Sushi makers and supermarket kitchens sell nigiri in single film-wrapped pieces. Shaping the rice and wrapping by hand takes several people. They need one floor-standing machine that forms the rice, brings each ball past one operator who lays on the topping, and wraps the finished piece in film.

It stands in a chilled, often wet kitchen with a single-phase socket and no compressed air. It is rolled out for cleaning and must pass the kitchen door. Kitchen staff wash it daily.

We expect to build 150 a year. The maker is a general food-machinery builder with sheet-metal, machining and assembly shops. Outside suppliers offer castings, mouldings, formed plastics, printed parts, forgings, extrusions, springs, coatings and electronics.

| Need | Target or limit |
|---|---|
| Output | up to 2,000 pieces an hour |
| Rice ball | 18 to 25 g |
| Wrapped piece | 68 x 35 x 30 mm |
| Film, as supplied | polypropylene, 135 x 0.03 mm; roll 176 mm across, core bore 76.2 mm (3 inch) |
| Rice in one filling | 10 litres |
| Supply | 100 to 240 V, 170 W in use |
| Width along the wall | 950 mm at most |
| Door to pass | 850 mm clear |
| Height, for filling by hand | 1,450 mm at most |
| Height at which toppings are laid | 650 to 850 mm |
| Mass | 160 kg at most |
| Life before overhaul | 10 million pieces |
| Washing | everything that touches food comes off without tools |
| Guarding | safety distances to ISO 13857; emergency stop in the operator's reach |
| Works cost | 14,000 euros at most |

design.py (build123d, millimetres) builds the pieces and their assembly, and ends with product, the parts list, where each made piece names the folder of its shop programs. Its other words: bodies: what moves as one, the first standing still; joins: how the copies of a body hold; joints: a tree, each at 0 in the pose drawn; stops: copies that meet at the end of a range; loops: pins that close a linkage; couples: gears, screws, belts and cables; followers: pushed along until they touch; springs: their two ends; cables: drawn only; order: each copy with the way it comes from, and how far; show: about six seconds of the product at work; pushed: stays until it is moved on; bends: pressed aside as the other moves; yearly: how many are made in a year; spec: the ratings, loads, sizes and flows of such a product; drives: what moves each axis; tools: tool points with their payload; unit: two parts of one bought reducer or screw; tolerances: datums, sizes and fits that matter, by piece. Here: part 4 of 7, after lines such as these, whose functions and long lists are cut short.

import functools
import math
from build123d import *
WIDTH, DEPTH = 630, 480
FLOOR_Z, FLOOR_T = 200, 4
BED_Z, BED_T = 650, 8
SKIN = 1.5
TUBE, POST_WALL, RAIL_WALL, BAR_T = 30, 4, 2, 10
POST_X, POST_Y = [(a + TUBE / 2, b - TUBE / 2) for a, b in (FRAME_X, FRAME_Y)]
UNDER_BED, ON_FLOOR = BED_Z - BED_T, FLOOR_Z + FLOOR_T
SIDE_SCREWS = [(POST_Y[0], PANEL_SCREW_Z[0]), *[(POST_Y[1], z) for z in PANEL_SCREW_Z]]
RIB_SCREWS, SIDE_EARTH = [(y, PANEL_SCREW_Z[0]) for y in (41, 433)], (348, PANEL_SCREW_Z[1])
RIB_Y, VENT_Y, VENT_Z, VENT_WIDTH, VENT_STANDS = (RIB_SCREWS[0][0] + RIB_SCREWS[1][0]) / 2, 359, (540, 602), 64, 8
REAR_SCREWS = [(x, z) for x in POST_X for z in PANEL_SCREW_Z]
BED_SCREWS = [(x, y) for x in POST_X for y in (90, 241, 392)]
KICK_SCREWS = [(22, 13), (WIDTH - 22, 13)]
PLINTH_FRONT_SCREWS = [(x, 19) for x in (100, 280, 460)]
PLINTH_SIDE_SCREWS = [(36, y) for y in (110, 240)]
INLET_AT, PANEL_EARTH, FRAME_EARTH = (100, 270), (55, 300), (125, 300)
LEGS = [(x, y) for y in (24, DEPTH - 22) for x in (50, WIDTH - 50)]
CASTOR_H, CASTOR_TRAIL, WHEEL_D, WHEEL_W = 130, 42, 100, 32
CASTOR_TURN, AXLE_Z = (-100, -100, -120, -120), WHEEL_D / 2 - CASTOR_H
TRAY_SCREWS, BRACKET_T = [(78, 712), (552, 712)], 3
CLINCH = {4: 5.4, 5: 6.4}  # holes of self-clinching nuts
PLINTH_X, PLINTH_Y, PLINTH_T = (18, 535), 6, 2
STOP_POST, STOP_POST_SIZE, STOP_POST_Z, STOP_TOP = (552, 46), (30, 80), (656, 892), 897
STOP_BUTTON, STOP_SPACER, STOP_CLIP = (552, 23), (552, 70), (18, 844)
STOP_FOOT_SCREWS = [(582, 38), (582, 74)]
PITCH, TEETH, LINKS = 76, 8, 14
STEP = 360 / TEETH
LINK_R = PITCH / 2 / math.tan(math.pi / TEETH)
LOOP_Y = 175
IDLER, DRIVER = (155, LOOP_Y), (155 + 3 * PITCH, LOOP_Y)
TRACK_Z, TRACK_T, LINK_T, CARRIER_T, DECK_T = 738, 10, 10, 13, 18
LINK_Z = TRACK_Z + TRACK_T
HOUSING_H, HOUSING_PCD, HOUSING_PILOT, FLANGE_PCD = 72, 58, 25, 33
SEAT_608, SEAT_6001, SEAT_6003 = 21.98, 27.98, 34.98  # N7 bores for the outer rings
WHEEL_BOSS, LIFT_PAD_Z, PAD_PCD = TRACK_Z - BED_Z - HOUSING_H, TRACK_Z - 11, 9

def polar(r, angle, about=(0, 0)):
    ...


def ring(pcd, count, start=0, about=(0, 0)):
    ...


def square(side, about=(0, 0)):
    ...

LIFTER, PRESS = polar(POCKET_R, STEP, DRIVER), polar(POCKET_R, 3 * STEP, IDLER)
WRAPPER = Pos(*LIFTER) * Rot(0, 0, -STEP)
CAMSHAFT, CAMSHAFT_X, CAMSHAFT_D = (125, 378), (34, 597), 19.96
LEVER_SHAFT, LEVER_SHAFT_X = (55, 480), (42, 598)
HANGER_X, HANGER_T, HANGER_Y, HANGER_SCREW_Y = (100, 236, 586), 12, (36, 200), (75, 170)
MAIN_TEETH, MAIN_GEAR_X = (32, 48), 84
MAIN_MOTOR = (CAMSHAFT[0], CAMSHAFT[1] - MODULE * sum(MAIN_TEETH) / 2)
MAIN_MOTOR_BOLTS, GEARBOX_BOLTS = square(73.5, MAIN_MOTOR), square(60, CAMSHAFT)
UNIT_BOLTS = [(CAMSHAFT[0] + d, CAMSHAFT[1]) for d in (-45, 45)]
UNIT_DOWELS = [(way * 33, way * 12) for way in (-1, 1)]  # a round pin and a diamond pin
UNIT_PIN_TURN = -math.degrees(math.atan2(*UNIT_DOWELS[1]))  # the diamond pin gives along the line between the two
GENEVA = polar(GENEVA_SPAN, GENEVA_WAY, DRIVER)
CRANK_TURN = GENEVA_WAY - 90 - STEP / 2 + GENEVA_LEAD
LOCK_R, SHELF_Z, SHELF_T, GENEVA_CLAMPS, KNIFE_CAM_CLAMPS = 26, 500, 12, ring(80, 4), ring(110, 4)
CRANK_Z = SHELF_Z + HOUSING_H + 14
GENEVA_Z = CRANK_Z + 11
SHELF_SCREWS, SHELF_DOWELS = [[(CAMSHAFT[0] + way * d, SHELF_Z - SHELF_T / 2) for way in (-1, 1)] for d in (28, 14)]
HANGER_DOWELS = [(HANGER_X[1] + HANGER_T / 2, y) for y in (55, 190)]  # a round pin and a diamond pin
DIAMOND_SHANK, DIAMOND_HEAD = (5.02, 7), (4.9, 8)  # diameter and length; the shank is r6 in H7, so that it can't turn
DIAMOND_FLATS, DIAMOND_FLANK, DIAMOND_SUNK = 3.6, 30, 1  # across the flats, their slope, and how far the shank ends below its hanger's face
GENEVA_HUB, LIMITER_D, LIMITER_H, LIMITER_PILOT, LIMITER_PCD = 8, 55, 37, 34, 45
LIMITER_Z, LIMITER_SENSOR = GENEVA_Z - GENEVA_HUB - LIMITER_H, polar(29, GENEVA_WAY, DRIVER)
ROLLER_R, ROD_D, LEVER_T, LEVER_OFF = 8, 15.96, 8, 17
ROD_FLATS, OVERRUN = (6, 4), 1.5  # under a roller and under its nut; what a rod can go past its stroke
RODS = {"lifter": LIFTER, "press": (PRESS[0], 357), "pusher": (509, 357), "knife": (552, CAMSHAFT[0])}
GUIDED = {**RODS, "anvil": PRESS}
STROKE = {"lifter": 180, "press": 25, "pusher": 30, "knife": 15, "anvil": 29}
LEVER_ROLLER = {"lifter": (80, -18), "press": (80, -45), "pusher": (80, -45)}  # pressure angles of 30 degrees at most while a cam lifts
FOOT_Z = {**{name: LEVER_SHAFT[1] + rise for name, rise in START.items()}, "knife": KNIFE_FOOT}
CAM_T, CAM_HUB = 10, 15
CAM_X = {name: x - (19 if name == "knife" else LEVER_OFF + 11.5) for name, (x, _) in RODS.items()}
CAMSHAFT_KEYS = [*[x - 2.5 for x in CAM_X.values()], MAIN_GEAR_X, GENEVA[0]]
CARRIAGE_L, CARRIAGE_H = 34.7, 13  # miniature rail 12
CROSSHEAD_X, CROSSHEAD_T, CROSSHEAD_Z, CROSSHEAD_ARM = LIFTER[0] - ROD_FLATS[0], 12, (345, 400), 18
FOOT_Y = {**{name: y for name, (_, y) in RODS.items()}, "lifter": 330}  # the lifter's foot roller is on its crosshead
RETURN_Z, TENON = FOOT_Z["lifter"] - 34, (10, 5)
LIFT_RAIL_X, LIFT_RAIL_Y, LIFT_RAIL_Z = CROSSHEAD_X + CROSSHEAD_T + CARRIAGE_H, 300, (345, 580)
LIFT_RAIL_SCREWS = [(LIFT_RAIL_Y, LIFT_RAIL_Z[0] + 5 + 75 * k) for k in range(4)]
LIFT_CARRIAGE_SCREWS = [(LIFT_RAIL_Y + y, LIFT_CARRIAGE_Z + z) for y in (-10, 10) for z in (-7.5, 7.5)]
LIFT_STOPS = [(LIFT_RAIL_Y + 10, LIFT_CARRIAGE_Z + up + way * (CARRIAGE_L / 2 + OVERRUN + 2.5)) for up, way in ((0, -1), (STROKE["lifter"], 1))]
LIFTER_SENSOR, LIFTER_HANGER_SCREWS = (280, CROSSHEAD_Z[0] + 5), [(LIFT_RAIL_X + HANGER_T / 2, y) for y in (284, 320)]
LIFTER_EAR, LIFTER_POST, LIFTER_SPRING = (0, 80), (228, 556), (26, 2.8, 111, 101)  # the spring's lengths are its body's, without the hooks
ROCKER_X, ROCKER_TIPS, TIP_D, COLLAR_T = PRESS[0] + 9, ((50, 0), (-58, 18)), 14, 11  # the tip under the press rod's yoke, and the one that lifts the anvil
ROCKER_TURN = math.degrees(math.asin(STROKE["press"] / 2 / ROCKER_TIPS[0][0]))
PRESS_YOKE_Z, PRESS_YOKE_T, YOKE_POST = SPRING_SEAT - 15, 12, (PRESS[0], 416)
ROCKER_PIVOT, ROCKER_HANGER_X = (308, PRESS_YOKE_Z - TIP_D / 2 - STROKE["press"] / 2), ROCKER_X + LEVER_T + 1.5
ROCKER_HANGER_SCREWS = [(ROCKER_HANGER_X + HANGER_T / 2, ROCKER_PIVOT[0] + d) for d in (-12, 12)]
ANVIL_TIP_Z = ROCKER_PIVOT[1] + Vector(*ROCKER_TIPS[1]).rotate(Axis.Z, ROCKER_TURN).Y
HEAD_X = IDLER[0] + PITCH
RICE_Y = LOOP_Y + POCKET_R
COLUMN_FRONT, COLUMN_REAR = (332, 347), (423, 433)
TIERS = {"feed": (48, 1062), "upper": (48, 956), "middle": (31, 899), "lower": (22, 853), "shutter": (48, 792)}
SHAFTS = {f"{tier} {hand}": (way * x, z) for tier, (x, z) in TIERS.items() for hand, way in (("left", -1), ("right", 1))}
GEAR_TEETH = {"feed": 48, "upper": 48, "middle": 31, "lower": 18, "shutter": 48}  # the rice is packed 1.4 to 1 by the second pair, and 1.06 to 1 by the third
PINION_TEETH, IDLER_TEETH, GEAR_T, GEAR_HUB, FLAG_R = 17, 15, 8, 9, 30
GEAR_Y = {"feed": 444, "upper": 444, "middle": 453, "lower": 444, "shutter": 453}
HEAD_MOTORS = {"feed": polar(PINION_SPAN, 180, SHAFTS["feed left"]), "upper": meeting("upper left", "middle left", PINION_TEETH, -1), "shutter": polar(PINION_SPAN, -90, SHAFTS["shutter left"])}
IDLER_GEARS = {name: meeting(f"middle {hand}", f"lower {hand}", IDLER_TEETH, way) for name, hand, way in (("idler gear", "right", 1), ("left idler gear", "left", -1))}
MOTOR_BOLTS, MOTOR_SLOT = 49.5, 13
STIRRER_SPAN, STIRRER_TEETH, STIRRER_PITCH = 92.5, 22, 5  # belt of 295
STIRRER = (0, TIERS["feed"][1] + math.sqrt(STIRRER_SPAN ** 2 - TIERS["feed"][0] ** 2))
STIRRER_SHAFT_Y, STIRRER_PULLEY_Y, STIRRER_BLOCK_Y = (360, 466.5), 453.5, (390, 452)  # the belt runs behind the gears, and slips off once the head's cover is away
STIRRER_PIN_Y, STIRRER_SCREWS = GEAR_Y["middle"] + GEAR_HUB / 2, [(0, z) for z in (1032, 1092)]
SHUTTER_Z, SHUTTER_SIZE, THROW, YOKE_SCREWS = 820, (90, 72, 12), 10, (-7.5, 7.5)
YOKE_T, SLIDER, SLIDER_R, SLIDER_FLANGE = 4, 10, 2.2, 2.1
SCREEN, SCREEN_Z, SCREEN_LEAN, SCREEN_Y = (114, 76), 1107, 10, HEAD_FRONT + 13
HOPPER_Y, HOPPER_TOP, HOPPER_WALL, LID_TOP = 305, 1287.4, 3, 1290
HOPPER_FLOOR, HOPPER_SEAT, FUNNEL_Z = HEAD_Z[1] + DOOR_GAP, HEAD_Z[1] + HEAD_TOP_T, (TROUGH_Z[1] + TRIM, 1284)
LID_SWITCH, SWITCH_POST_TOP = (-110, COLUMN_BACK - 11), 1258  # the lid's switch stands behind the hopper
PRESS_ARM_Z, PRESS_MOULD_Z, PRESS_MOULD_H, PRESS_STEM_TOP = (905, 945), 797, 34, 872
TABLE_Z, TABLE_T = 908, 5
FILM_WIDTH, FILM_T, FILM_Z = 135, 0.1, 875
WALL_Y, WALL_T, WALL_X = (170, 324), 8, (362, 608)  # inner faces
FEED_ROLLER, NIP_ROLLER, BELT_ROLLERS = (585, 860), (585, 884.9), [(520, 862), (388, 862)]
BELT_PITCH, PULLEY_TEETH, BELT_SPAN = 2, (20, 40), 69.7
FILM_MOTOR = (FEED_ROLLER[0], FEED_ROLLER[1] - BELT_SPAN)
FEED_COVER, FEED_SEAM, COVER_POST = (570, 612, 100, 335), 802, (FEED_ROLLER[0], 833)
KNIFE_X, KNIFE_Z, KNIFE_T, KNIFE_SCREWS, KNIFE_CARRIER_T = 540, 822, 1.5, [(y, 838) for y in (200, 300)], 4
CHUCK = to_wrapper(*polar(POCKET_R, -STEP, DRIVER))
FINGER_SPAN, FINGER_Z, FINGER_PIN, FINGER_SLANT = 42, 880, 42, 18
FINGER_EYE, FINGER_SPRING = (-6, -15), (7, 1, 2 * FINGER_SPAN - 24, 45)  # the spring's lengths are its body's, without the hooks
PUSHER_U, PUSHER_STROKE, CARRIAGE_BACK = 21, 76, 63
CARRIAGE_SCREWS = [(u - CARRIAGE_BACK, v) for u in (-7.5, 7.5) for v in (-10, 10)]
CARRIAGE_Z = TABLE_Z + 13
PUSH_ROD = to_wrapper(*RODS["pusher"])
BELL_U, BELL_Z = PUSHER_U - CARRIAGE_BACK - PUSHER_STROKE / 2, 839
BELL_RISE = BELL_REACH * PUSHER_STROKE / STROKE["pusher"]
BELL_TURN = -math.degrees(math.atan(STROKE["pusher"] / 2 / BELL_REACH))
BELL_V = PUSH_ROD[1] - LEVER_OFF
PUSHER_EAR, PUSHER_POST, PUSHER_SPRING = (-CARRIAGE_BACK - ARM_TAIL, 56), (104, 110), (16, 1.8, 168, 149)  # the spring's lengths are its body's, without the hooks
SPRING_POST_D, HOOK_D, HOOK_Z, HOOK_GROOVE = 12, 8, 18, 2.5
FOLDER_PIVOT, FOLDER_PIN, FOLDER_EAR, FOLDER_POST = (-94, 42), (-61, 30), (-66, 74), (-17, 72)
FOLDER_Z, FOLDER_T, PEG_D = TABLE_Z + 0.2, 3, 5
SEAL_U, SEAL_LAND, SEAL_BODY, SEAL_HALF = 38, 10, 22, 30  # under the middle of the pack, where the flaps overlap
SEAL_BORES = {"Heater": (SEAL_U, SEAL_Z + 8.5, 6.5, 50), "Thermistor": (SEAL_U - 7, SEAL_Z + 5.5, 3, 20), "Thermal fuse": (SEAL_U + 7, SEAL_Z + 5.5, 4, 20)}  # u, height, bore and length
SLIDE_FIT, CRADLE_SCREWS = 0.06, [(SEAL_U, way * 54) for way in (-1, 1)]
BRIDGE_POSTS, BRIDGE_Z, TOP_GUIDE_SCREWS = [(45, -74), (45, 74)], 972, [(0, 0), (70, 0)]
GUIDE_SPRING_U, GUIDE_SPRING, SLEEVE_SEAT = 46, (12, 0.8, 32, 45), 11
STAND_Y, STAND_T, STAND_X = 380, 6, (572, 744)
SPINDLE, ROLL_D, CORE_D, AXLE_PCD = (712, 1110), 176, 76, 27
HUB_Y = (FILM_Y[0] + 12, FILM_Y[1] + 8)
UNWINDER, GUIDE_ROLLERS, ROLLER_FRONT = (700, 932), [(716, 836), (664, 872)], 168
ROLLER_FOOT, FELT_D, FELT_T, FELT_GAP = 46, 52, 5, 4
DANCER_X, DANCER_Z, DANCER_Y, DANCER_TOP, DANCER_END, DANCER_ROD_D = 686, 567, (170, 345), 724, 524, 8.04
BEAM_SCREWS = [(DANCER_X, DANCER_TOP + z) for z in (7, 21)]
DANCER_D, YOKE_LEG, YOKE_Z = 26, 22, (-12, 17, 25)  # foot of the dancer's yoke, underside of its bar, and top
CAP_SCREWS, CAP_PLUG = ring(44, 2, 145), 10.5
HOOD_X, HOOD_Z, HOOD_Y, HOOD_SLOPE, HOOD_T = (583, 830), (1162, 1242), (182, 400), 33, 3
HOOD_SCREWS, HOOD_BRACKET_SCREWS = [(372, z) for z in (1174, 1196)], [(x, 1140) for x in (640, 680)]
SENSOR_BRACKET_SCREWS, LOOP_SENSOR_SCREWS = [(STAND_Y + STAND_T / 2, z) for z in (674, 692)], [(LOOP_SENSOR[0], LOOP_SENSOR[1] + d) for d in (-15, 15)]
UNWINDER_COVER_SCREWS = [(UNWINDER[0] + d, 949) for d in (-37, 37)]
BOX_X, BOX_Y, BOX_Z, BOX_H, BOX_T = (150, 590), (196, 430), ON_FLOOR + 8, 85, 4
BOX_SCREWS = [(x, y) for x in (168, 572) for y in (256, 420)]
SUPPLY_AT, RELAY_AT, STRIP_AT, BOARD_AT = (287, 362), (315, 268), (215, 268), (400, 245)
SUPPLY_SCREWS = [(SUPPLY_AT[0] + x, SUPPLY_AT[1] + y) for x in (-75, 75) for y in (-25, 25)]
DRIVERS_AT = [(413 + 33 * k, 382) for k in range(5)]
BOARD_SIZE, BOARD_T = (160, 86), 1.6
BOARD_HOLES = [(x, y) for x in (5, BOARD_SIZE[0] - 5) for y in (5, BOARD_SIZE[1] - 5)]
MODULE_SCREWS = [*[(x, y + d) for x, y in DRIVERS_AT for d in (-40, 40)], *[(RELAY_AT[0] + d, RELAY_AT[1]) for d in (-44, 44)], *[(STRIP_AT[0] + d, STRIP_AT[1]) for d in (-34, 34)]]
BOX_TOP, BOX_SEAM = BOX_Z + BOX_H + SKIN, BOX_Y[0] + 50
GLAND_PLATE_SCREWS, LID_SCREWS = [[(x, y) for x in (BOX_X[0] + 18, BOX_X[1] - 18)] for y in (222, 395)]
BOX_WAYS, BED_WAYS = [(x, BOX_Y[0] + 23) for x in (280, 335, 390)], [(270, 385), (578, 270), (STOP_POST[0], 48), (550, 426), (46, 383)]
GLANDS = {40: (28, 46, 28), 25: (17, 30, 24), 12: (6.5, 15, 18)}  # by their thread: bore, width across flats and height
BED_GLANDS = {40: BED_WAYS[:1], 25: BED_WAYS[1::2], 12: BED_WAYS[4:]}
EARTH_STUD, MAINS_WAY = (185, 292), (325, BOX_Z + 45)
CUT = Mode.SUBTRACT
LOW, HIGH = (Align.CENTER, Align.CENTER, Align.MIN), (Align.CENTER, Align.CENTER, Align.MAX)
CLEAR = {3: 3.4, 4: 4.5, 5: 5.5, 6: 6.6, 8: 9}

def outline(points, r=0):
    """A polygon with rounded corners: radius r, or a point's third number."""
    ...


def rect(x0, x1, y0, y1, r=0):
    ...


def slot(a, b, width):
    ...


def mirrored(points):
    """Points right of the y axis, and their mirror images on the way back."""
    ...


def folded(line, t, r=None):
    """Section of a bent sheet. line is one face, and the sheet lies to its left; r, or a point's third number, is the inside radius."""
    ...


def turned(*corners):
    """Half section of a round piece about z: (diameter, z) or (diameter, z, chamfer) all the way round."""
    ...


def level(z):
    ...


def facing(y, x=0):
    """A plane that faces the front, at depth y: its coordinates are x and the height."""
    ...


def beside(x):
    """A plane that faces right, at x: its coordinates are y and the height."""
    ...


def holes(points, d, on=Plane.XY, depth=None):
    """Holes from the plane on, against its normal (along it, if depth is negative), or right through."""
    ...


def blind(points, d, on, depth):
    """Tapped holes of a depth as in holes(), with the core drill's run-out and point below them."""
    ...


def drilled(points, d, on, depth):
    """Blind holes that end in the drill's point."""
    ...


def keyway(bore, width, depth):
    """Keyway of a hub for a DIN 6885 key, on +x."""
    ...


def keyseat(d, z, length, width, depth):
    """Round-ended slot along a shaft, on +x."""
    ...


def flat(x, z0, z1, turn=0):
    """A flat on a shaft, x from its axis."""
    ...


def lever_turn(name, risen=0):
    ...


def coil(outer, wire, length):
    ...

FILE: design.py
def make_film_axle():
    """The inner rings slide on, and retaining compound holds them."""
    seat = STAND_Y - HUB_Y[1]
    with BuildPart() as part:
        revolve(turned((0, -5), (11.95, -5, 0.5), (11.95, 0), (FELT_D, 0, 0.5), (FELT_D, seat - FELT_GAP, 0.5), (21, seat - FELT_GAP), (21, seat), (16.98, seat), (16.98, seat + HOUSING_H - 4, 0.8), (0, seat + HOUSING_H - 4)))
        blind(ring(AXLE_PCD, 3, 90), 6, Plane.XY, -14)
    return part.part


def make_film_hub():
    length, bore = HUB_Y[1] - HUB_Y[0], HOUSING_H - 4
    with BuildPart() as part:
        revolve(turned((SEAT_6003, 0, 0.5), (98, 0, 1), (98, 8, 1), (CORE_D, 8), (CORE_D, length, 2), (8, length), (8, length - 20), (25, length - 20), (25, bore), (SEAT_6003, bore)))  # 3 inch core
    return part.part


def make_film_cap():
    with BuildPart() as part:
        revolve(turned((9, 0), (90, 0, 0.5), (90, 4, 1), (66, 4), (56, 10), (9, 10)))
        holes(CAP_SCREWS, CLEAR[4])
    return part.part


def make_cap_plug():
    """Centres the core, and stops 1.5 short of the hub, so that the knob clamps the core."""
    with BuildPart() as part:
        revolve(turned((9, -CAP_PLUG), (CORE_D, -CAP_PLUG, 2), (CORE_D, 0), (9, 0)))
        holes(CAP_SCREWS, 4)
    return part.part


def make_brake_felt():
    """Squeezed by a fifth between axle and hub: its drag of 0.2 N m keeps the film on the unwind roller."""
    return coil(FELT_D, 6, FELT_T)


def make_unwind_roller():
    length = STAND_Y - 3 - ROLLER_FRONT
    with BuildPart() as part:
        revolve(turned((0, 32), (10, 32), (10, 0, 0.5), (48, 0, 1), (48, ROLLER_FOOT), (42.6, ROLLER_FOOT), (42.6, length, 4), (0, length)))
        holes([(0, 14)], 5, beside(24), 21)
    return part.part


def make_unwind_sleeve():
    return coil(48, 3, STAND_Y - ROLLER_FRONT - ROLLER_FOOT - 8)


def make_guide_axle():
    length = STAND_Y - ROLLER_FRONT
    with BuildPart() as part:
        revolve(turned((0, 0), (16, 0, 0.5), (16, ROLLER_FOOT, 0.5), (11.95, ROLLER_FOOT), (11.95, length, 0.5), (0, length)))
        blind([(0, 0)], 6, Plane.XY, -13)
        blind([(0, 0)], 5, level(length), 12)
    return part.part


def make_guide_roller():
    return coil(24, 5.9, STAND_Y - ROLLER_FRONT - ROLLER_FOOT - 0.6)


def make_dancer_beam():
    with BuildPart() as part:
        extrude(outline([(-8, DANCER_Y[0] - 12, 4), (8, DANCER_Y[0] - 12, 4), (8, STAND_Y), (-8, STAND_Y)]), amount=28)
        holes([(0, y) for y in DANCER_Y], 8)
        blind([(0, z - DANCER_TOP) for _, z in BEAM_SCREWS], 5, facing(STAND_Y), -14)
    return part.part


def make_dancer_rod():
    length = DANCER_TOP + 28 - DANCER_END
    with BuildPart() as part:
        revolve(turned((0, 0), (DANCER_ROD_D, 0, 0.3), (DANCER_ROD_D, length, 0.8), (0, length)))
        blind([(0, 0)], 4, Plane.XY, -9)
    return part.part


def make_dancer():
    """A roller on two pins, so that both legs of the loop have 3.4 N."""
    length = DANCER_Y[1] - DANCER_Y[0] - YOKE_LEG - 0.6
    with BuildPart() as part:
        revolve(turned((0, 0), (DANCER_D, 0, 1), (DANCER_D, length, 1), (0, length)))
        drilled([(0, 0)], 5, Plane.XY, -9)
        drilled([(0, 0)], 5, level(length), 9)
    return part.part


def make_dancer_yoke():
    """Slides on the rods, which also keep the roller's pins in."""
    (front, rear), (low, under, top), half = DANCER_Y, YOKE_Z, YOKE_LEG / 2
    with BuildPart() as part:
        extrude(outline([(front - half, low), (front + half, low), (front + half, under, 3.2), (rear - half, under, 3.2), (rear - half, low), (rear + half, low), (rear + half, top), (front - half, top)], 2), amount=20)
        holes([(y, 10) for y in DANCER_Y], 8.5, facing(0))
        holes([(0, 10)], 5.1, beside(LIFTER[1]))
    return part.part


def make_sensor_bracket():
    right = STAND_X[1] + 2
    with BuildPart() as part:
        extrude(facing(STAND_Y - 3) * folded([(right - 40, 610), (right, 610), (right, 704), (right - 40, 704)], 2), amount=57)
        extrude(beside(right - 2) * outline([(STAND_Y - 4, 616), (STAND_Y + STAND_T + 3, 616, 2), (STAND_Y + STAND_T + 3, 698, 2), (STAND_Y - 4, 698)]), amount=2)
        holes([*SENSOR_BRACKET_SCREWS, *LOOP_SENSOR_SCREWS], CLEAR[3], beside(right), 3)
    return part.part


def make_unwinder_cover():
    back, (x, _) = STAND_Y + STAND_T, UNWINDER
    with BuildPart() as part:
        extrude(level(896) * Pos(x, back) * folded([(31, 0), (50, 0), (50, 82), (-66, 82), (-66, 0), (-31, 0)], SKIN), amount=100)
        holes(UNWINDER_COVER_SCREWS, CLINCH[4], facing(back), 3)
    return part.part


def make_hood_bracket():
    (left, right), back = (HOOD_X[0] + HOOD_T, HOOD_X[1] - HOOD_T), STAND_Y + STAND_T + 2
    with BuildPart() as part:
        extrude(level(1112) * folded([(right, 364), (right, back), (left, back), (left, 364)], 2), amount=94)
        extrude(facing(back + 1) * rect(SPINDLE[0] - 22, SPINDLE[0] + 22, 1100, 1131, 3), amount=4, mode=CUT)  # clears the axle's screws
        extrude(facing(back + 1) * rect(left + 22, 733, 1150, 1220, 3), amount=4, mode=CUT)
        holes(HOOD_BRACKET_SCREWS, CLEAR[4], facing(back), -3)
        holes(HOOD_SCREWS, CLINCH[4], beside(sum(HOOD_X) / 2))
    return part.part


def make_hood():
    (left, right), (low, top) = HOOD_X, HOOD_Z
    with BuildPart() as part:
        extrude(facing(HOOD_Y[1]) * folded([(right, low), (right, top - HOOD_SLOPE), (right - HOOD_SLOPE, top), (left + HOOD_SLOPE, top), (left, top - HOOD_SLOPE), (left, low)], HOOD_T, 4), amount=HOOD_Y[1] - HOOD_Y[0])
        holes(HOOD_SCREWS, CLEAR[4], beside(sum(HOOD_X) / 2))
    return part.part


# Standard parts and bought units

KINDS = {"Cap screw": "ISO4762", "Button screw": "ISO7380", "Flat screw": "ISO10642", "Set screw": "ISO4026"}
PITCHES = {3: 0.5, 4: 0.7, 5: 0.8, 6: 1, 8: 1.25, 10: 1.5, 12: 1.75}


def thread_of(name):
    return map(int, name.rpartition("M")[2].split("x"))


@functools.cache
def make_insert():
    with BuildPart() as part:
        revolve(turned((3, 0), (4, 0), (4, -6), (3, -6)))
    return part.part


def make_screw(name):
    d, length = thread_of(name)
    cap = {3: 5.5, 4: 7, 5: 8.5, 6: 10, 8: 13, 10: 16}[d]
    head, top = {"Cap": ([(d, 0), (cap, 0), (cap, d, d / 10)], d), "Button": ([(d, 0), (1.9 * d, 0), (1.9 * d, 0.1 * d), (1.5 * d, 0.35 * d), (0.8 * d, 0.55 * d)], 0.55 * d),
                 "Flat": ([(d, -0.62 * d), (2.24 * d, 0)], 0), "Set": ([(d, 0)], 0), "Thumb": ([(d, 0), (2 * d, 0), (2 * d, 1.4 * d), (4 * d, 1.4 * d, 0.5), (4 * d, 2.3 * d, 0.8)], 2.3 * d),
                 "Knob": ([(d, 0), (2.2 * d, 0), (2.2 * d, d), (4 * d, d, 0.5), (4 * d, 2.6 * d, 2)], 2.6 * d)}[name.split()[0]]
    with BuildPart() as part:
        revolve(turned((0, -length), (d, -length, 0.1 * d), *head, (0, top)))
        if name.rpartition(" ")[0] in KINDS:
            with BuildSketch(level(top)):
                RegularPolygon(0.3 * d, 6)
            extrude(amount=-0.4 * d, mode=CUT)
    return part.part


def make_nut(d, across, high):
    with BuildPart() as part:
        with BuildSketch():
            RegularPolygon(across / 2, 6, major_radius=False)
        extrude(amount=high)
        holes([(0, 0)], d)
    return part.part


def make_lock_nut(d, across, flats, high):
    with BuildPart() as part:
        with BuildSketch():
            RegularPolygon(across / 2, 6, major_radius=False)
        extrude(amount=flats)
        Cylinder(across / 2 - 0.4, high, align=LOW)
        holes([(0, 0)], d)
    return part.part


def make_spring_pin(d, length):
    """From the middle of its length."""
    with BuildPart() as part:
        revolve(turned((0.6 * d, -length / 2), (d, -length / 2, 0.1 * d), (d, length / 2, 0.1 * d), (0.6 * d, length / 2)))
        extrude(rect(-0.06 * d, 0.06 * d, -d, 0), amount=length, both=True, mode=CUT)
    return part.part


def make_ring(bore, outside, high):
    return coil(outside, (outside - bore) / 2, high)


def make_clinch_nut(d, body):
    with BuildPart() as part:
        revolve(turned((d, -0.9), (CLINCH[d], -0.9), (CLINCH[d], 0), (body, 0), (body, 2), (d, 2)))
    return part.part


def make_wing_nut():
    with BuildPart() as part:
        Cone(6, 4.8, 7.8, align=LOW)
        extrude(facing(1.2) * outline(mirrored([(5, 2.8), (11.4, 7.2), (15, 13.8), (10.2, 15.6), (4.5, 7.8)])), amount=2.4)
        holes([(0, 0)], 6)
    return part.part


def make_bush(bore, outside, length, flange):
    with BuildPart() as part:
        revolve(turned((bore, 1 - length), (outside, 1 - length, 0.4), (outside, 0), (flange, 0), (flange, 1), (bore, 1)))
    return part.part


def make_key(width, length):
    with BuildPart() as part:
        extrude(beside(0) * slot((0, (width - length) / 2), (0, (length - width) / 2), width), amount=width)
    return part.part


def make_shoulder_screw(d, length, thread, reach, head, high):
    with BuildPart() as part:
        revolve(turned((0, -reach), (thread, -reach, 0.4), (thread, 0), (d - 0.03, 0), (d - 0.03, length), (head, length), (head, length + high, 0.4), (0, length + high)))
        with BuildSketch(level(length + high)):
            RegularPolygon(0.3 * d, 6)
        extrude(amount=-0.7 * high, mode=CUT)
    return part.part


def make_pin(d, length):
    with BuildPart() as part:
        Cylinder(d / 2, length, align=LOW)
    return part.part


def make_diamond_pin():
    """From the foot of its head. Its two lands lie on x: it holds that way, and gives along y."""
    (shank, deep), (head, high) = DIAMOND_SHANK, DIAMOND_HEAD
    with BuildPart() as part:
        revolve(turned((0, -deep), (shank, -deep, 0.5), (shank, 0), (head, 0), (head, high, 0.8), (0, high)))
        for turn in (way * 90 + side * DIAMOND_FLANK for way in (-1, 1) for side in (-1, 1)):
            flat(DIAMOND_FLATS / 2, 0, high, turn)
    return part.part


def make_cartridge(name):
    _, _, bore, length = SEAL_BORES[name]
    return make_pin(bore - SLIDE_FIT, length)


def make_dog_screw():
    with BuildPart() as part:
        revolve(turned((0, -10), (3.9, -10), (3.9, -7), (6, -7), (6, 0), (0, 0)))
    return part.part


def make_plunger():
    """From the tip of its pin, which is pushed half way in."""
    with BuildPart() as part:
        revolve(turned((0, 0), (2.7, 0, 0.6), (2.7, 1), (6, 1, 0.5), (6, 16, 0.5), (0, 16)))
    return part.part


def make_cam_follower():
    with BuildPart() as part:
        revolve(turned((0, -16), (6, -16, 0.5), (6, 0), (12, 0), (12, 0.6), (2 * ROLLER_R, 0.6, 0.3), (2 * ROLLER_R, 11.6, 0.3), (0, 11.6)))
    return part.part


def make_clamp_collar():
    with BuildPart() as part:
        add(make_ring(ROD_D, 34, COLLAR_T))
        extrude(rect(0, 20, -0.8, 0.8), amount=COLLAR_T, mode=CUT)
    return part.part


def make_unit_housing():
    with BuildPart() as part:
        extrude(outline([(-78, 0, 11.5), (0, -33, 30), (78, 0, 11.5), (0, 33, 30)]), amount=12)
        Cylinder(29, 25.5, align=LOW)
        holes([(0, 0)], 28.2)
        holes([(-45, 0), (45, 0)], 11)
        holes(UNIT_DOWELS, 5)
    return part.part


def make_unit_insert():
    with BuildPart() as part:
        revolve(turned((20, 2.3), (28.2, 2.3), (28.2, 33.3), (20, 33.3)))
        holes([(0, 29.5)], 6, beside(14.1), 8)
    return part.part


def gearmotor_case(side, gearhead, motor, bolts, thread, shaft):
    with BuildPart() as part:
        extrude(rect(-side / 2, side / 2, -side / 2, side / 2, 4), amount=-gearhead - 8)
        Cylinder(side / 2 - 1, gearhead + motor, align=HIGH)
        Cylinder(shaft + 0.9, 3, align=LOW)
        holes([(0, 0)], shaft, level(3), 23)
        holes(square(bolts), thread, depth=14)
    return part.part


def make_main_motor_case():
    """The holding brake is under the cover at its rear end."""
    with BuildPart() as part:
        add(gearmotor_case(90, 58, 50, 73.5, 6, 15))
        Cylinder(30, 150, align=HIGH)
        holes([(0, 0)], 15, level(3), 23)
    return part.part


def make_main_motor_shaft():
    with BuildPart() as part:
        revolve(turned((0, -20), (15, -20), (15, 39, 0.8), (0, 39)))
        keyseat(15, 27, 20, 5, 3)
    return part.part


def make_gearmotor_case():
    return gearmotor_case(60, 34, 38, MOTOR_BOLTS, 4, 10)


def make_gearmotor_shaft():
    with BuildPart() as part:
        revolve(turned((0, -20), (10, -20), (10, 38, 0.5), (0, 38)))
        flat(4, 13, 39)
    return part.part


def make_gearbox_case():
    half = GENEVA[0] - HANGER_X[1] - HANGER_T
    with BuildPart() as part:
        extrude(beside(-half) * rect(-40, 40, -40, 40, 5), amount=2 * half)
        holes([(0, 0)], 27, beside(0))
        holes([(0, 0)], 32, beside(half - 5), 2 * half - 10)
        holes([(0, 0)], 26, level(40), 23.8)
        holes(square(60), 6, beside(-half), -14)
    return part.part


def make_sleeve(outside, bore, length, key, depth):
    with BuildPart() as part:
        Cylinder(outside / 2, length)
        holes([(0, 0)], bore)
        keyway(bore, key, depth)
    return part.part


def make_torque_limiter():
    """From its hub's lower face; the wide ring drops 1.2 when it lets go."""
    with BuildPart() as part:
        revolve(turned((14, 0), (40, 0), (40, 2), (LIMITER_D + 12, 2), (LIMITER_D + 12, 5), (LIMITER_D, 5), (LIMITER_D, LIMITER_H), (LIMITER_PILOT - 0.03, LIMITER_H),
                       (LIMITER_PILOT - 0.03, LIMITER_H + GENEVA_HUB, 0.5), (14, LIMITER_H + GENEVA_HUB)))
        keyway(14, 5, 2.3)
        holes(ring(LIMITER_PCD, 4), 4, level(LIMITER_H), 9)
    return part.part


def make_stepper_case():
    with BuildPart() as part:
        Box(42.3, 42.3, 48, align=HIGH)
        chamfer(part.edges().filter_by(Axis.Z), 4.5)
        Cylinder(11, 2, align=LOW)
        holes([(0, 0)], 5, level(2), 9)
        holes(square(31), 3, depth=4.5)
    return part.part


def make_stepper_shaft():
    with BuildPart() as part:
        revolve(turned((0, -7), (5, -7), (5, 26, 0.3), (0, 26)))
        flat(2, 11, 27)
    return part.part


def pitch_d(count, pitch=BELT_PITCH):
    return count * pitch / math.pi


def make_pulley(count, bore):
    over = pitch_d(count) - 0.51
    with BuildPart() as part:
        revolve(turned((bore, 0), (over + 4, 0), (over + 4, 1), (over, 1), (over, 8), (over + 4, 8), (over + 4, 9), (16, 9), (16, 16), (bore, 16)))
        holes([(0, 12.5)], 3, beside(8), 8)
    return part.part


def belt_line(r1, r2, span):
    """The line round two wheels, the second one on +x."""
    lean = math.degrees(math.acos((r1 - r2) / span))
    (a, d), (b, c) = [[polar(r, way * lean, (x, 0)) for way in (1, -1)] for r, x in ((r1, 0), (r2, span))]
    with BuildLine() as line:
        Line(a, b)
        ThreePointArc(b, (span + r2, 0), c)
        Line(c, d)
        ThreePointArc(d, (-r1, 0), a)
    return line.wire()


def make_timing_belt():
    r1, r2 = [pitch_d(n) / 2 - 0.255 for n in PULLEY_TEETH]
    with BuildPart() as part:
        extrude(Face(belt_line(r1 + 1, r2 + 1, BELT_SPAN), [belt_line(r1, r2, BELT_SPAN)]), amount=3, both=True)
    return part.part


def stirrer_pulley(flange):
    over = pitch_d(STIRRER_TEETH, STIRRER_PITCH) - 1.14
    with BuildPart() as part:
        Cylinder(over / 2, 13, align=LOW)
        for z in (0, 12) * flange:
            with Locations((0, 0, z)):
                Cylinder(19, 1, align=LOW)
        holes([(0, 0)], 12)
        holes([(0, STIRRER_PIN_Y - STIRRER_PULLEY_Y)], 4, beside(0))
    return part.part


def make_stirrer_pulley():
    return stirrer_pulley(True)


def make_feed_pulley():
    return stirrer_pulley(False)


def make_stirrer_belt():
    r = pitch_d(STIRRER_TEETH, STIRRER_PITCH) / 2 - 0.57
    with BuildPart() as part:
        extrude(Face(belt_line(r + 1.7, r + 1.7, STIRRER_SPAN), [belt_line(r, r, STIRRER_SPAN)]), amount=4.5, both=True)
    return part.part


def make_round_belt(floor1, floor2, span):
    line = belt_line(floor1 / 2 + 1.5, floor2 / 2 + 1.5, span)
    with BuildPart() as part:
        with BuildSketch(Plane(line @ 0, z_dir=line % 0)):
            Circle(1.5)
        sweep(path=line)
    return part.part


def make_rail(start, end, bolts):
    with BuildPart() as part:
        extrude(beside(start) * outline(mirrored([(6, 0), (6, 4.5), (5, 5.5), (6, 6.5), (6, 8)])), amount=end - start)
        holes(bolts, 3.5)
        holes(bolts, 6, level(8), 4.5)
    return part.part


def make_carriage():
    with BuildPart() as part:
        extrude(beside(-CARRIAGE_BACK - CARRIAGE_L / 2) * outline([(-13.5, 3), (-6.03, 3), (-6.03, 4.5), (-5.04, 5.5), (-6.03, 6.5), (-6.03, 8.05), (6.03, 8.05), (6.03, 6.5), (5.04, 5.5), (6.03, 4.5), (6.03, 3), (13.5, 3), (13.5, 13), (-13.5, 13)]), amount=CARRIAGE_L)
        holes(CARRIAGE_SCREWS, 3, level(13), 4.5)
    return part.part


def make_castor_head():
    with BuildPart() as part:
        revolve(turned((0, -16), (24, -16), (24, -13), (12, -13), (12, -8), (54, -8), (54, -6), (42, -2), (28, 0), (12, 0), (12, 25, 1), (0, 25)))
    return part.part


def castor_fork():
    leg = outline([(-24, -12), (-20, -42), (CASTOR_TRAIL - 10, AXLE_Z - 14, 8), (CASTOR_TRAIL + 14, AXLE_Z - 14, 12), (CASTOR_TRAIL + 14, -19, 5), (24, -12)])
    with BuildPart() as part:
        revolve(turned((12.1, -12.9), (30, -12.9), (30, -20), (58, -20, 1), (58, -11, 2), (50, -8.1), (12.1, -8.1)))
        extrude(level(-22) * rect(20, CASTOR_TRAIL + 12, -20, 20), amount=3)
        for y in (21.5, -18.5):
            extrude(facing(y) * leg, amount=3)
        add(facing(25).location * Pos(CASTOR_TRAIL, AXLE_Z) * make_pin(10, 50))
    return part.part


def make_castor_fork():
    return castor_fork()


def make_brake_fork():
    pedal = outline([(-42, 6, 2), (-20, -9), (20, -9), (58, 8, 2), (56, 14, 2), (8, 10), (5, 34, 2), (-5, 34, 2), (-8, 10), (-42, 12, 2)], 4)
    with BuildPart() as part:
        add(castor_fork())
        extrude(facing(24.5) * Pos(CASTOR_TRAIL, AXLE_Z) * Rot(0, 180, 0) * pedal, amount=-3)
        extrude(level(AXLE_Z + 9) * rect(CASTOR_TRAIL - 57, CASTOR_TRAIL - 35, 22, 42, 3), amount=2.5)
        add(facing(31).location * Pos(CASTOR_TRAIL, AXLE_Z) * make_pin(15, 7))
    return part.part


def make_castor_wheel():
    half = WHEEL_W / 2
    with BuildPart() as part:
        revolve(turned((10.1, -half - 2), (28, -half - 2), (30, -half + 4), (76, -half + 4), (80, -half), (WHEEL_D, -half, 4), (WHEEL_D, half, 4), (80, half), (76, half - 4), (30, half - 4), (28, half + 2), (10.1, half + 2)))
    return part.part


def make_block(length, width, high, r=1):
    with BuildPart() as part:
        extrude(rect(-length / 2, length / 2, -width / 2, width / 2, r), amount=high)
    return part.part


def make_module(length, width, high, ears):
    """An electric unit with a screw ear at each end."""
    with BuildPart() as part:
        add(make_block(length, width, high))
        extrude(rect(-ears - 4, ears + 4, -6, 6, 2), amount=2)
        holes([(-ears, 0), (ears, 0)], CLEAR[3])
    return part.part


def make_power_supply():
    with BuildPart() as part:
        add(make_block(218, 105, 41))
        extrude(level(14) * rect(-110, -90.5, -53, 53), amount=30, mode=CUT)
        holes([(x - SUPPLY_AT[0], y - SUPPLY_AT[1]) for x, y in SUPPLY_SCREWS], 4, depth=-5)
    return part.part


def panel_unit(flange, high, body, deep):
    """A unit that sits in a panel's cut-out, its flange on z = 0."""
    with BuildPart() as part:
        add(make_block(*flange, high, 1.5))
        add(Pos(0, 0, -deep) * make_block(*body, deep, 2))
    return part.part


def make_inlet():
    with BuildPart() as part:
        add(panel_unit((50, 51.5), 3, (27.2, 47.2), 28))
        extrude(level(3) * rect(-12, 12, -21, -5, 3), amount=-16, mode=CUT)
        extrude(level(3) * rect(-9, 9, 8, 20), amount=4)
        holes([(-20, 0), (20, 0)], CLEAR[3])
    return part.part


def snap_unit(flange, high, body, deep):
    """The same with two barbs, behind a wall of 3."""
    with BuildPart() as part:
        add(panel_unit(flange, high, body, deep))
        extrude(facing(3) * outline(mirrored([(body[0] / 2 - 0.5, -9), (body[0] / 2 + 0.65, -3.1)])), amount=6)
    return part.part


def make_touch_panel():
    with BuildPart() as part:
        add(snap_unit(SCREEN, 4, (104.7, 65.7), 24))
        extrude(level(3) * rect(-45, 45, -21, 21), amount=1, mode=CUT)
    return part.part


def make_rocker_switch():
    with BuildPart() as part:
        add(snap_unit((21, 15), 2, (19.1, 12.9), 14))
        extrude(facing(4.5) * outline([(-7.5, 2), (7.5, 2), (7.5, 6.5), (0, 3.5), (-7.5, 3)]), amount=9)
    return part.part


def make_stop_body():
    with BuildPart() as part:
        revolve(turned((0, -30), (15, -30), (15, -10), (16, -10), (16, 0), (24, 0), (24, 4), (10, 4), (10, -8), (0, -8)))
    return part.part


def make_stop_head():
    with BuildPart() as part:
        revolve(turned((0, -4), (9.95, -4), (9.95, 8), (28, 8), (28, 15, 2), (0, 15)))
    return part.part


def make_loop_sensor():
    with BuildPart() as part:
        add(make_block(14, 40, 22))
        holes([(0, -15), (0, 15)], 3, depth=-8)
    return part.part


def knob(*middle):
    with BuildPart() as part:
        revolve(turned(*middle, (20, 0), (20, 6), (34, 6, 1), (34, 20, 2), (0, 20)))
        holes(ring(37, 12), 6, level(20), 14)
    return part.part


def make_roll_knob():
    return knob((0, -40), (8, -40, 0.8), (8, 0))


def make_feed_knob():
    with BuildPart() as part:
        add(knob((0, 14), (8, 14), (8, 0)))
        holes([(0, 3)], 3, beside(10), 8)
    return part.part


def make_grommet(hole, wall):
    with BuildPart() as part:
        revolve(turned((hole - 6, -wall - 2), (hole, -wall - 2), (hole + 2.4, -wall - 0.8), (hole + 2.4, -wall), (hole, -wall), (hole, 0), (hole + 5, 0), (hole + 5, 2), (hole - 6, 2)))
    return part.part


def make_gland(d):
    """From the face that seals on the panel."""
    bore, across, high = GLANDS[d]
    with BuildPart() as part:
        revolve(turned((bore, -15), (d, -15, 0.8), (d, 0), (across - 1, 0), (across - 1, high, 3), (bore, high)))
        with BuildSketch():
            RegularPolygon(across / 2, 6, major_radius=False)
            Circle(bore / 2, mode=CUT)
        extrude(amount=5)
    return part.part


def make_film_roll():
    return make_ring(CORE_D + 14, ROLL_D, FILM_WIDTH)


def film_line(aside):
    """From the roll to the knife; a radius is positive where the film turns anticlockwise."""
    wheels = [(SPINDLE, ROLL_D / 2), (UNWINDER, -24), (GUIDE_ROLLERS[0], 12), ((DANCER_X, DANCER_Z), -DANCER_D / 2), (GUIDE_ROLLERS[1], 12), (NIP_ROLLER, -10), ((KNIFE_X + 3, NIP_ROLLER[1]), -10)]
    wheels = [(Vector(*centre), r + math.copysign(FILM_T / 2, r) + aside) for centre, r in wheels]
    edges = []
    for (a, r), (b, s) in zip(wheels, wheels[1:]):
        way = (b - a).normalized().rotate(Axis.Z, -math.degrees(math.asin((s - r) / (b - a).length)))
        right = way.rotate(Axis.Z, -90)
        if edges:
            edges.append(Edge.make_tangent_arc(edges[-1] @ 1, edges[-1] % 1, a + right * r))
        edges.append(Edge.make_line(a + right * r, b + right * s))
    return edges


def make_film_web():
    near, far = film_line(-FILM_T / 2), film_line(FILM_T / 2)
    with BuildPart() as part:
        extrude(Face(Wire([*near, Edge.make_line(near[-1] @ 1, far[-1] @ 1), *far, Edge.make_line(near[0] @ 0, far[0] @ 0)])), amount=FILM_WIDTH, dir=(0, 0, 1))
    return part.part


# Places

FLIP, ABOUT_Y = Rot(180, 0, 0), Rot(0, 180, 0)
HEAD = Pos(HEAD_X, 0, 0)


def at(on, point=(0, 0), turn=0):
    return on.location * Pos(*point) * Rot(0, 0, turn)


def front(on, points, unit=Location()):
    """Places that face the way of the plane's normal."""
    return [unit * at(on, p) for p in points]


def back(on, points, unit=Location()):
    return [place * FLIP for place in front(on, points, unit)]


def radial(place, r, z=0, turn=0):
    """A screw in a hub that stands at place, its head r from the axis."""
    return place * Rot(0, 0, turn) * Pos(r, 0, z) * Rot(0, 90, 0)


def between(a, b, length):
    """A spring's body, midway between its hooks."""
    return Plane((a + b) / 2, z_dir=b - a).location * Pos(0, 0, -length / 2)


GEARS = {  # centre, teeth, and the gear that turns it
    **{f"{name} rotor": (centre, PINION_TEETH, None) for name, centre in HEAD_MOTORS.items()},
    **{name: (centre, GEAR_TEETH[name.split()[0]], name.replace("right", "left") if "right" in name else name.replace("middle", "upper").replace("left", "rotor")) for name, centre in SHAFTS.items()},
    **{name: (centre, IDLER_TEETH, f"middle {hand}") for (name, centre), hand in zip(IDLER_GEARS.items(), ("right", "left"))},
    **{f"lower {hand}": (SHAFTS[f"lower {hand}"], GEAR_TEETH["lower"], name) for name, hand in zip(IDLER_GEARS, ("right", "left"))}}


def meshed(name, mate, turn):
    """The turn of a gear whose gap takes a tooth of its mate, when that stands at turn."""
    (centre, count, _), (other, mates, _) = GEARS[name], GEARS[mate]
    line = math.degrees(math.atan2(centre[1] - other[1], centre[0] - other[0]))
    return line + 180 - (180 - (line - turn) * mates) / count


def phase(name):
    open_crank = 180 - 90 / GEAR_TEETH["shutter"]
    if name == "shutter rotor":
        return meshed(name, "shutter left", open_crank)
    return open_crank if name == "shutter left" else meshed(name, GEARS[name][2], phase(GEARS[name][2])) if GEARS[name][2] else 0


def on_shaft(name, y):
    return HEAD * at(facing(y), GEARS[name][0], phase(name))


def gear_place(name):
    return on_shaft(name, GEAR_Y.get(name.split()[0]) if name in SHAFTS else max(GEAR_Y.values()))


def on_camshaft(x):
    return at(beside(x), CAMSHAFT)


def on_lever_shaft(name, x=0):
    return at(beside(RODS[name][0] - LEVER_OFF + x), LEVER_SHAFT, lever_turn(name))


def on_rod(name, z):
    return at(level(z), GUIDED[name])


def in_seal(name):
    return WRAPPER * at(facing(SEAL_HALF), SEAL_BORES[name][:2])


LEVERS, FOOTED, SLOTTED = list(LEVER_ROLLER), list(RODS)[1:], list(GUIDED)[1:]
ROTORS = [f"{name} rotor" for name in HEAD_MOTORS]
CASTORS = [at(level(CASTOR_H), leg, turn) for leg, turn in zip(LEGS, CASTOR_TURN)]
MAIN_SHAFT = at(beside(HANGER_X[0] + HANGER_T), MAIN_MOTOR, 180 / MAIN_TEETH[0]) * FLIP
PINION = at(beside(MAIN_GEAR_X), MAIN_MOTOR, 180 / MAIN_TEETH[0])
UNITS = [on_camshaft(HANGER_X[0] + HANGER_T), on_camshaft(HANGER_X[2]) * FLIP]

CRANK, GENEVA_WHEEL = at(level(CRANK_Z), GENEVA, CRANK_TURN), at(level(GENEVA_Z), DRIVER, STEP / 2)
LIMITER = at(level(LIMITER_Z), DRIVER, STEP / 2)
STARS = [at(level(TRACK_Z), centre, STEP / 2) for centre in (DRIVER, IDLER)]
HOUSINGS = [at(level(SHELF_Z), GENEVA), *front(level(BED_Z), (DRIVER, IDLER))]
LIFT_RAIL = Plane((LIFT_RAIL_X, LIFT_RAIL_Y, 0), x_dir=(0, 0, 1), z_dir=(-1, 0, 0)).location
LIFTER_HOOKS = [(on_lever_shaft("lifter", LEVER_T + 5) * Pos(*LIFTER_EAR)).position, Vector(LIFT_RAIL_X - 5, *LIFTER_POST)]
ROCKER, ANVIL = at(beside(ROCKER_X), ROCKER_PIVOT, ROCKER_TURN), at(level(LIFT_PAD_Z), PRESS, 3 * STEP)
CHAIN = {  # the links of each part of the loop, for one step: centre, and the way that points out
    "drive wheel": [(polar(LINK_R, a, DRIVER), a) for a in (-90, -45, 0, 45)], "rear run": [((DRIVER[0] - k * PITCH, LOOP_Y + LINK_R), 90) for k in range(3)],
    "idler": [(polar(LINK_R, a, IDLER), a) for a in (90, 135, 180, 225)], "front run": [((IDLER[0] + k * PITCH, LOOP_Y - LINK_R), 270) for k in range(3)]}
LINK_PLACES = [(body, at(level(LINK_Z), *link)) for body, links in CHAIN.items() for link in links]
SHUTTER_PINS = [(way * (TIERS["shutter"][0] + THROW), TIERS["shutter"][1]) for way in (-1, 1)]
YOKES = front(facing(RICE_Y + SHUTTER_SIZE[1] / 2 + YOKE_T), SHUTTER_PINS, HEAD)
HANDS = {"left": -1, "right": 1}
MOULD, LIFT_PAD, LID = at(level(PRESS_MOULD_Z), PRESS, 3 * STEP), at(level(LIFT_PAD_Z), LIFTER, STEP), HEAD * Pos(0, 0, LID_TOP)
PUSHER = WRAPPER * Pos(PUSHER_U, 0, CARRIAGE_Z)
BELL = WRAPPER * at(facing(BELL_V), (BELL_U, BELL_Z), BELL_TURN)
FOLDERS = {"rear folder": WRAPPER * Pos(0, 0, FOLDER_Z), "front folder": WRAPPER * Pos(0, 0, FOLDER_Z + FOLDER_T) * FLIP}
FOLDER_HOOKS = [[(WRAPPER * Pos(u, way * v, z + 6)).position for (u, v), z in ((FOLDER_POST, TABLE_Z), (FOLDER_EAR, FOLDER_Z + FOLDER_T))] for way in (1, -1)]
GUIDES = [f"guide roller {k + 1}" for k in range(len(GUIDE_ROLLERS))]
PUSHER_HOOKS = [(WRAPPER * Pos(*PUSHER_POST, TABLE_Z + HOOK_Z)).position, (PUSHER * Pos(*PUSHER_EAR, 10 + HOOK_Z)).position]
GUIDE_SEATS = [(WRAPPER * Pos(GUIDE_SPRING_U, 0, z)).position for z in (BRIDGE_Z - GUIDE_SPRING[2], BRIDGE_Z)]
FINGER_HOOKS = [(WRAPPER * Pos(CHUCK[0] + way * (FINGER_SPAN + FINGER_EYE[0]), CHUCK[1], FINGER_Z + FINGER_EYE[1])).position for way in (-1, 1)]
FINGERS = ["inner finger", "outer finger"]
FILM_ROLLERS = {"first belt roller": BELT_ROLLERS[0], "second belt roller": BELT_ROLLERS[1]}
PULLEYS = front(facing(WALL_Y[0] - WALL_T - 2), (FILM_MOTOR, FEED_ROLLER))
LINK_BELT_WAY = math.degrees(math.atan2(BELT_ROLLERS[0][1] - FEED_ROLLER[1], BELT_ROLLERS[0][0] - FEED_ROLLER[0]))
FEED_KNOB, UNWIND_ROLLER = at(facing(FEED_COVER[2] - 2), FEED_ROLLER), at(facing(STAND_Y - 3), UNWINDER)
BOX_FLOOR = BOX_Z + BOX_T
SWITCH_POST = HEAD * at(level(HOPPER_SEAT), LID_SWITCH)
STIRRER_PULLEYS = [on_shaft("feed right", STIRRER_PULLEY_Y) * FLIP, HEAD * at(facing(STIRRER_PULLEY_Y), STIRRER) * FLIP]
STIRRER_WAY = math.degrees(math.atan2(STIRRER[1] - TIERS["feed"][1], -TIERS["feed"][0]))
SHUTTER_SENSOR_Y, LIFTER_SENSOR_X = GEAR_Y["shutter"] - GEAR_T - 3.5, CROSSHEAD_X + CROSSHEAD_T + 0.5  # set close: their targets are stainless steel and aluminium
BOARD_SCREWS = [(BOARD_AT[0] + x, BOARD_AT[1] + y) for x, y in BOARD_HOLES]
HEAD_PLATES = [sum(y) / 2 for y in (COLUMN_FRONT, COLUMN_REAR)]
INLET = at(facing(DEPTH), INLET_AT) * ABOUT_Y

# Sets of like copies: the piece, its places, and the body that carries them, or each of them
SETS = {
    "posts": ("Frame post", [at(level(ON_FLOOR), (POST_X[i], POST_Y[j]), turn) for i, j, turn in ((0, 0, -90), (1, 0, 0), (1, 1, 90), (0, 1, 180))]),
    "long rails": ("Long rail", [at(beside(POST_X[0] + TUBE / 2), (y, UNDER_BED - TUBE / 2), -90) for y in POST_Y]),
    "short rails": ("Short rail", front(level(UNDER_BED - BAR_T), [(x, 0) for x in POST_X])),
    "leg pads": ("Leg pad", [at(level(ON_FLOOR), leg, 180 * (leg[0] > WIDTH / 2)) for leg in LEGS]),
    "legs": ("Leg", front(level(CASTOR_H), LEGS)),
    "lower leg nuts": ("Leg nut", back(level(FLOOR_Z), LEGS)),
    "upper leg nuts": ("Leg nut", front(level(ON_FLOOR + BAR_T), LEGS)),
    "castor heads": ("Castor head", front(level(CASTOR_H), LEGS)),
    "brake forks": ("Brake fork", CASTORS[:2], ["castor 1", "castor 2"]),
    "castor forks": ("Castor fork", CASTORS[2:], ["castor 3", "castor 4"]),
    "castor wheels": ("Castor wheel", [castor * at(facing(0), (CASTOR_TRAIL, AXLE_Z)) for castor in CASTORS], [f"wheel {k}" for k in (1, 2, 3, 4)]),
    "side panels": ("Side panel", [at(beside(x)) for x in (0, WIDTH - SKIN)]),
    "left panel screws": ("Button screw M4x8", back(beside(0), SIDE_SCREWS)),
    "right panel screws": ("Button screw M4x8", front(beside(WIDTH), SIDE_SCREWS)),
    "panel ribs": ("Panel rib", [at(level(0), (x, RIB_Y), turn) for x, turn in ((SKIN, 180), (WIDTH - SKIN, 0))]),
    "vent hoods": ("Vent hood", [at(level(0), (x, VENT_Y), turn) for x, turn in ((0, 180), (WIDTH, 0))]),
    "left rib screws": ("Button screw M4x6", back(beside(0), RIB_SCREWS)),
    "right rib screws": ("Button screw M4x6", front(beside(WIDTH), RIB_SCREWS)),
    "left earth screw": ("Button screw M4x8", back(beside(0), [SIDE_EARTH])),
    "right earth screw": ("Button screw M4x8", front(beside(WIDTH), [SIDE_EARTH])),
    "rear panel screws": ("Button screw M4x8", back(facing(DEPTH), REAR_SCREWS)),
    "kick screws": ("Button screw M4x8", back(level(FLOOR_Z - SKIN), KICK_SCREWS)),
    "inlet screws": ("Button screw M3x10", front(level(3), [(-20, 0), (20, 0)], INLET)),
    "panel earth screw": ("Button screw M4x8", back(facing(DEPTH), [PANEL_EARTH])),
    "bed screws": ("Flat screw M6x16", front(level(BED_Z), BED_SCREWS)),
    "plinth front screws": ("Button screw M4x10", front(level(BED_Z + SKIN + PLINTH_T), PLINTH_FRONT_SCREWS)),
    "plinth side screws": ("Button screw M4x8", front(level(BED_Z + PLINTH_T), PLINTH_SIDE_SCREWS)),
    "stop foot screws": ("Cap screw M6x12", front(level(STOP_POST_Z[0]), STOP_FOOT_SCREWS)),
    "stop clip screw": ("Button screw M4x6", front(beside(STOP_POST[0] + STOP_POST_SIZE[0] / 2), [STOP_CLIP])),
    "tray nut": ("Clinch nut M5", back(facing(PLINTH_Y + PLINTH_T), TRAY_SCREWS[1:])),
    "tray screws": ("Thumb screw M5x12", front(facing(PLINTH_Y - BRACKET_T), TRAY_SCREWS)),

    "box spacers": ("Box spacer", front(level(ON_FLOOR), BOX_SCREWS)),
    "box screws": ("Button screw M4x16", front(level(BOX_FLOOR), BOX_SCREWS)),
    "supply screws": ("Button screw M4x8", back(level(BOX_Z), SUPPLY_SCREWS)),
    "drivers": ("Motor driver", [at(level(BOX_FLOOR), p, 90) for p in DRIVERS_AT]),
    "module screws": ("Cap screw M3x6", front(level(BOX_FLOOR + 2), MODULE_SCREWS)),
    "board spacers": ("Board spacer", front(level(BOX_FLOOR), BOARD_SCREWS)),
    "board screws": ("Cap screw M3x12", front(level(BOX_FLOOR + 6 + BOARD_T), BOARD_SCREWS)),
    "earth tags": ("Earth tag", [at(level(BOX_FLOOR), EARTH_STUD), at(level(ON_FLOOR), FRAME_EARTH), at(facing(DEPTH - SKIN), PANEL_EARTH),
                                 at(beside(SKIN), SIDE_EARTH), at(beside(WIDTH - SKIN), SIDE_EARTH) * FLIP]),
    "earth screw": ("Button screw M4x6", front(level(BOX_FLOOR + 0.8), [EARTH_STUD])),
    "frame earth screw": ("Button screw M4x6", front(level(ON_FLOOR + 0.8), [FRAME_EARTH])),
    "gland plate screws": ("Button screw M4x6", front(level(BOX_TOP), GLAND_PLATE_SCREWS)),
    "lid screws": ("Thumb screw M4x8", front(level(BOX_TOP), LID_SCREWS)),
    "box glands": ("Gland M40", front(level(BOX_TOP), BOX_WAYS)),
    "column gland": ("Gland M40", back(level(UNDER_BED), BED_GLANDS[40])),
    "bed glands": ("Gland M25", front(level(BED_Z), BED_GLANDS[25])),
    "press gland": ("Gland M12", front(level(BED_Z), BED_GLANDS[12])),

    "hanger screws": ("Flat screw M6x20", front(level(BED_Z), [(x + HANGER_T / 2, y) for x in HANGER_X for y in HANGER_SCREW_Y])),
    "main motor screws": ("Flat screw M6x20", back(beside(HANGER_X[0]), MAIN_MOTOR_BOLTS)),
    "unit housings": ("Flange unit housing", UNITS),
    "unit inserts": ("Flange unit insert", UNITS, "camshaft"),
    "left unit washers": ("Washer M10", front(beside(HANGER_X[0] + HANGER_T + 12), UNIT_BOLTS)),
    "right unit washers": ("Washer M10", back(beside(HANGER_X[2] - 12), UNIT_BOLTS)),
    "left unit bolts": ("Cap screw M10x25", front(beside(HANGER_X[0] + HANGER_T + 14), UNIT_BOLTS)),
    "right unit bolts": ("Cap screw M10x25", back(beside(HANGER_X[2] - 14), UNIT_BOLTS)),
    **{f"{hand} unit dowel": ("Dowel pin", front(level(-7), UNIT_DOWELS[:1], unit)) for hand, unit in zip(HANDS, UNITS)},
    **{f"{hand} unit diamond": ("Diamond pin", [unit * at(level(-DIAMOND_SUNK), UNIT_DOWELS[1], UNIT_PIN_TURN)]) for hand, unit in zip(HANDS, UNITS)},
    "hanger dowel": ("Dowel pin", front(level(UNDER_BED - 7), HANGER_DOWELS[:1])),
    "hanger diamond": ("Diamond pin", front(level(UNDER_BED - DIAMOND_SUNK), HANGER_DOWELS[1:])),
    "shelf dowels": ("Dowel pin", back(beside(HANGER_X[1] + HANGER_T + 7), SHELF_DOWELS)),
    "lifter hanger screws": ("Flat screw M6x20", front(level(BED_Z), LIFTER_HANGER_SCREWS)),
    "rocker hanger screws": ("Flat screw M6x20", front(level(BED_Z), [*ROCKER_HANGER_SCREWS, YOKE_POST])),
    "lift rail screws": ("Cap screw M3x12", back(beside(LIFT_RAIL_X - 3.5), LIFT_RAIL_SCREWS)),
    "lift stops": ("Dowel pin", back(beside(LIFT_RAIL_X + 6), LIFT_STOPS)),
    "crosshead screws": ("Cap screw M3x12", back(beside(CROSSHEAD_X + 3.5), LIFT_CARRIAGE_SCREWS), "lifter rod"),
    "tenon screw": ("Cap screw M6x25", back(level(CROSSHEAD_Z[1] - CROSSHEAD_ARM), [LIFTER]), "lifter rod"),
    "ear screw": ("Shoulder screw", [on_lever_shaft("lifter", LEVER_T) * Pos(*LIFTER_EAR)], "lifter lever"),
    "lug screw": ("Shoulder screw", back(beside(LIFT_RAIL_X), [LIFTER_POST])),
    "rocker screw": ("Shoulder screw", back(beside(ROCKER_HANGER_X), [ROCKER_PIVOT])),
    "unit set screws": ("Set screw M6x6", [radial(unit, CAMSHAFT_D / 2 + 6, 29.5) for unit in UNITS], "camshaft"),
    "gearbox screws": ("Cap screw M6x20", back(beside(HANGER_X[1]), GEARBOX_BOLTS)),
    "shelf screws": ("Cap screw M6x25", back(beside(HANGER_X[1]), SHELF_SCREWS)),
    "camshaft keys": ("Camshaft key", [on_camshaft(x) * Pos(6.5, 0) for x in CAMSHAFT_KEYS], "camshaft"),
    "cam set screws": ("Set screw M6x8", [*[radial(on_camshaft(x), 20.5, -CAM_HUB / 2) for x in CAM_X.values()], radial(on_camshaft(MAIN_GEAR_X), 20.5, -5)], "camshaft"),
    "pinion set screw": ("Set screw M6x8", [radial(PINION, 17.5, -5)], "main rotor"),
    "lever shaft screw": ("Set screw M5x10", front(facing(LEVER_SHAFT[0] - ROD_D / 2 - 10), [(HANGER_X[0] + HANGER_T / 2, LEVER_SHAFT[1])])),
    "long levers": ("Long lever", [on_lever_shaft(name) for name in LEVERS[1:]], [f"{name} lever" for name in LEVERS[1:]]),
    "lever hubs": ("Lever hub", [*[on_lever_shaft(name) for name in LEVERS], BELL * FLIP], [*[f"{name} lever" for name in LEVERS], "bell crank"]),
    "lever collars": ("Clamp collar", [on_lever_shaft(name, x) for name in LEVERS for x in (-19.1, 16.1)]),
    "lever rollers": ("Cam follower", [on_lever_shaft(name) * Pos(*LEVER_ROLLER[name]) * FLIP for name in LEVERS], [f"{name} lever" for name in LEVERS]),
    "rod collars": ("Clamp collar", [on_rod(name, z) * Rot(0, 0, 180) for name, z in (
        ("press", PRESS_YOKE_Z - TIP_D - 0.2 - COLLAR_T), ("anvil", ANVIL_TIP_Z + TIP_D / 2), ("anvil", ANVIL_TIP_Z - TIP_D / 2 - 0.2 - COLLAR_T))], ["press rod", "anvil rod", "anvil rod"]),
    "lift roller": ("Cam follower", back(beside(CROSSHEAD_X), [(FOOT_Y["lifter"], FOOT_Z["lifter"])]), "lifter rod"),
    "return roller": ("Cam follower", back(beside(CROSSHEAD_X), [(FOOT_Y["lifter"], RETURN_Z)]), "lifter rod"),
    "rod rollers": ("Cam follower", [at(beside(RODS[name][0] - ROD_FLATS[0]), (FOOT_Y[name], FOOT_Z[name])) * FLIP for name in FOOTED], [f"{name} rod" for name in FOOTED]),
    "bell roller": ("Cam follower", front(facing(PUSH_ROD[1] - ROD_FLATS[0]), [(PUSH_ROD[0], BELL_Z - STROKE["pusher"] / 2)], WRAPPER), "pusher rod"),
    "arm roller": ("Cam follower", back(facing(BELL_V - 1.5), [(PUSHER_U - CARRIAGE_BACK, BELL_Z + BELL_RISE)], WRAPPER), "pusher"),
